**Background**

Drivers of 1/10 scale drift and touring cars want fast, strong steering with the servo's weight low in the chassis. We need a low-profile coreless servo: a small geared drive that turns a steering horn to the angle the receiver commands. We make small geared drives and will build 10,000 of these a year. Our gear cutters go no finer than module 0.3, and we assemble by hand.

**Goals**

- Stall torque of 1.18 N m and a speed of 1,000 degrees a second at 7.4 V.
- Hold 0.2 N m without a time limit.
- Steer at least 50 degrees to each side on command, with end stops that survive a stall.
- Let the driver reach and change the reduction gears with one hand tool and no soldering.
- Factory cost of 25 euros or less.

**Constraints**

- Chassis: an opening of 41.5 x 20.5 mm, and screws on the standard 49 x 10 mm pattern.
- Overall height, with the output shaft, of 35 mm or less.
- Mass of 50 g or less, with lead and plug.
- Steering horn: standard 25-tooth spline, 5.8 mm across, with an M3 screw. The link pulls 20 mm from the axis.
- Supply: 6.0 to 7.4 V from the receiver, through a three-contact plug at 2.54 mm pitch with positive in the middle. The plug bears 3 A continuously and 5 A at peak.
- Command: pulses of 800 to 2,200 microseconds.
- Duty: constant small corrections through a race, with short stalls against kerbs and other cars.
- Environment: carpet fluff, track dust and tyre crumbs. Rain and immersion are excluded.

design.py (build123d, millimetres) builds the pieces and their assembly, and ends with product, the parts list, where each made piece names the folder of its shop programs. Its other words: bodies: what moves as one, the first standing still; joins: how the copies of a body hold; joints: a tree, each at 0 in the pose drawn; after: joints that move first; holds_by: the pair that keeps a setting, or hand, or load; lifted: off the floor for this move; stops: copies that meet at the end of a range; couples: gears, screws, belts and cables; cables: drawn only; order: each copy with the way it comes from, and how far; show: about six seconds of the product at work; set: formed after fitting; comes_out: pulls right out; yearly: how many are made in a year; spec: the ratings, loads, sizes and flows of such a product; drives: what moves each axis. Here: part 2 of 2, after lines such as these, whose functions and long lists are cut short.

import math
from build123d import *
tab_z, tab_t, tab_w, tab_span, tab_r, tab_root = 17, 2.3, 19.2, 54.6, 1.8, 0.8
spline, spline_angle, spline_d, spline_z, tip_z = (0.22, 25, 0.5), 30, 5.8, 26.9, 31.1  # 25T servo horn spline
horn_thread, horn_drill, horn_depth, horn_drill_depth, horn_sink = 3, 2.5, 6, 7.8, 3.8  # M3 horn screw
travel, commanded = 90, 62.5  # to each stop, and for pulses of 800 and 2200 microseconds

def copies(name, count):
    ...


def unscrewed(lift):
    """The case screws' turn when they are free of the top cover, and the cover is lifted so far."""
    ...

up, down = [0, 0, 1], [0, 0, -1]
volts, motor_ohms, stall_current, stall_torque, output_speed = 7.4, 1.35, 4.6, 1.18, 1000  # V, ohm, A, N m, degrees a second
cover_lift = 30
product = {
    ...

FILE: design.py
    "order": [
        {"put": ["Middle case-1"]},
        {"put": ["Bearing outer ring-1", "Bearing inner ring-1"], "from": up, "travel": 10},
        {"put": ["Motor can-1", "Motor rotor-1", "Motor pinion-1"], "from": down, "travel": 25},
        {"put": copies("Motor screw", 2), "from": up, "travel": 8},
        {"put": [*copies("Short pin", 2), "Long pin-1"], "from": up, "travel": 16},
        {"put": ["Case seal-2"], "from": up, "travel": 15},
        {"group": "output gear", "steps": [{"put": ["Output shaft-1"]}, {"put": ["Output wheel-1"], "from": up, "travel": 18}, {"put": ["Stop pin-1"], "from": up, "travel": 16}]},
        {"put": ["@output gear"], "from": up, "travel": 16},
        {"group": "third gear", "steps": [{"put": ["Third wheel-1"]}, {"put": ["Third pinion-1"], "from": down, "travel": 5}]},
        {"put": ["@third gear"], "from": up, "travel": 18},
        {"put": ["First gear-1"], "from": up, "travel": 12},
        {"group": "second gear", "steps": [{"put": ["Second wheel-1"]}, {"put": ["Second pinion-1"], "from": down, "travel": 5}]},
        {"put": ["@second gear"], "from": up, "travel": 12},
        {"put": ["Bearing outer ring-2", "Bearing inner ring-2"], "from": up, "travel": 12},
        {"put": ["Shaft seal-1"], "from": up, "travel": 10},
        # Teeth and pins are greased before the cover goes on. The long pin, the bearing, the spigot and the short pins enter it one after another.
        {"group": "top", "steps": [{"put": ["Top cover-1"]}, {"put": ["Pin bush-1"], "from": down, "travel": 15}]},
        {"put": ["@top"], "from": up, "travel": 22},
        # The potentiometer, with its wires on, is pushed into the slot and centres itself there; only then is it screwed tight.
        {"put": ["Potentiometer body-1", "Potentiometer shaft-1"], "from": down, "travel": 18},
        {"put": ["Potentiometer screw-1"], "from": down, "travel": 14},
        {"put": ["Case seal-1"], "from": down, "travel": 8},
        # The board comes with its lead, the grommet threaded on. The potentiometer's wires are soldered to it outside the case, the motor's once it is seated.
        {"group": "board", "steps": [{"put": ["Control board-1"]}, {"put": ["Grommet-1"], "from": [0, 1, 0], "travel": 10}]},
        {"put": ["@board"], "from": down, "travel": 6},
        {"put": ["Plug-1"], "from": up, "travel": 10},
        {"put": ["Bottom cover-1"], "from": down, "travel": 10},
        {"put": copies("Case screw", 4), "from": down, "travel": 24},
    ],
    "show": [
        {"move": {"output": commanded}, "seconds": 0.5},
        {"move": {"output": 0, **unscrewed(0)}, "seconds": 0.5},
        {"move": {"top cover": cover_lift, **unscrewed(cover_lift)}, "seconds": 0.6},
        {"move": {"output": commanded}, "seconds": 1},
        {"move": {"output": -commanded}, "seconds": 1.8},
        {"move": {"output": 0}, "seconds": 1},
        {"move": {"top cover": 0, **unscrewed(0)}, "seconds": 0.5},
        {"move": dict.fromkeys(unscrewed(0), 0), "seconds": 0.4},
    ],
    "spec": {"size": [None, tab_span, tip_z], "grams": 41, "volts": volts, "watts": round(volts * stall_current), "mates": [["Output shaft-1", f"M{horn_thread}"]],
             "loads": [{"joint": "output", "newton_metres": stall_torque}]},
}
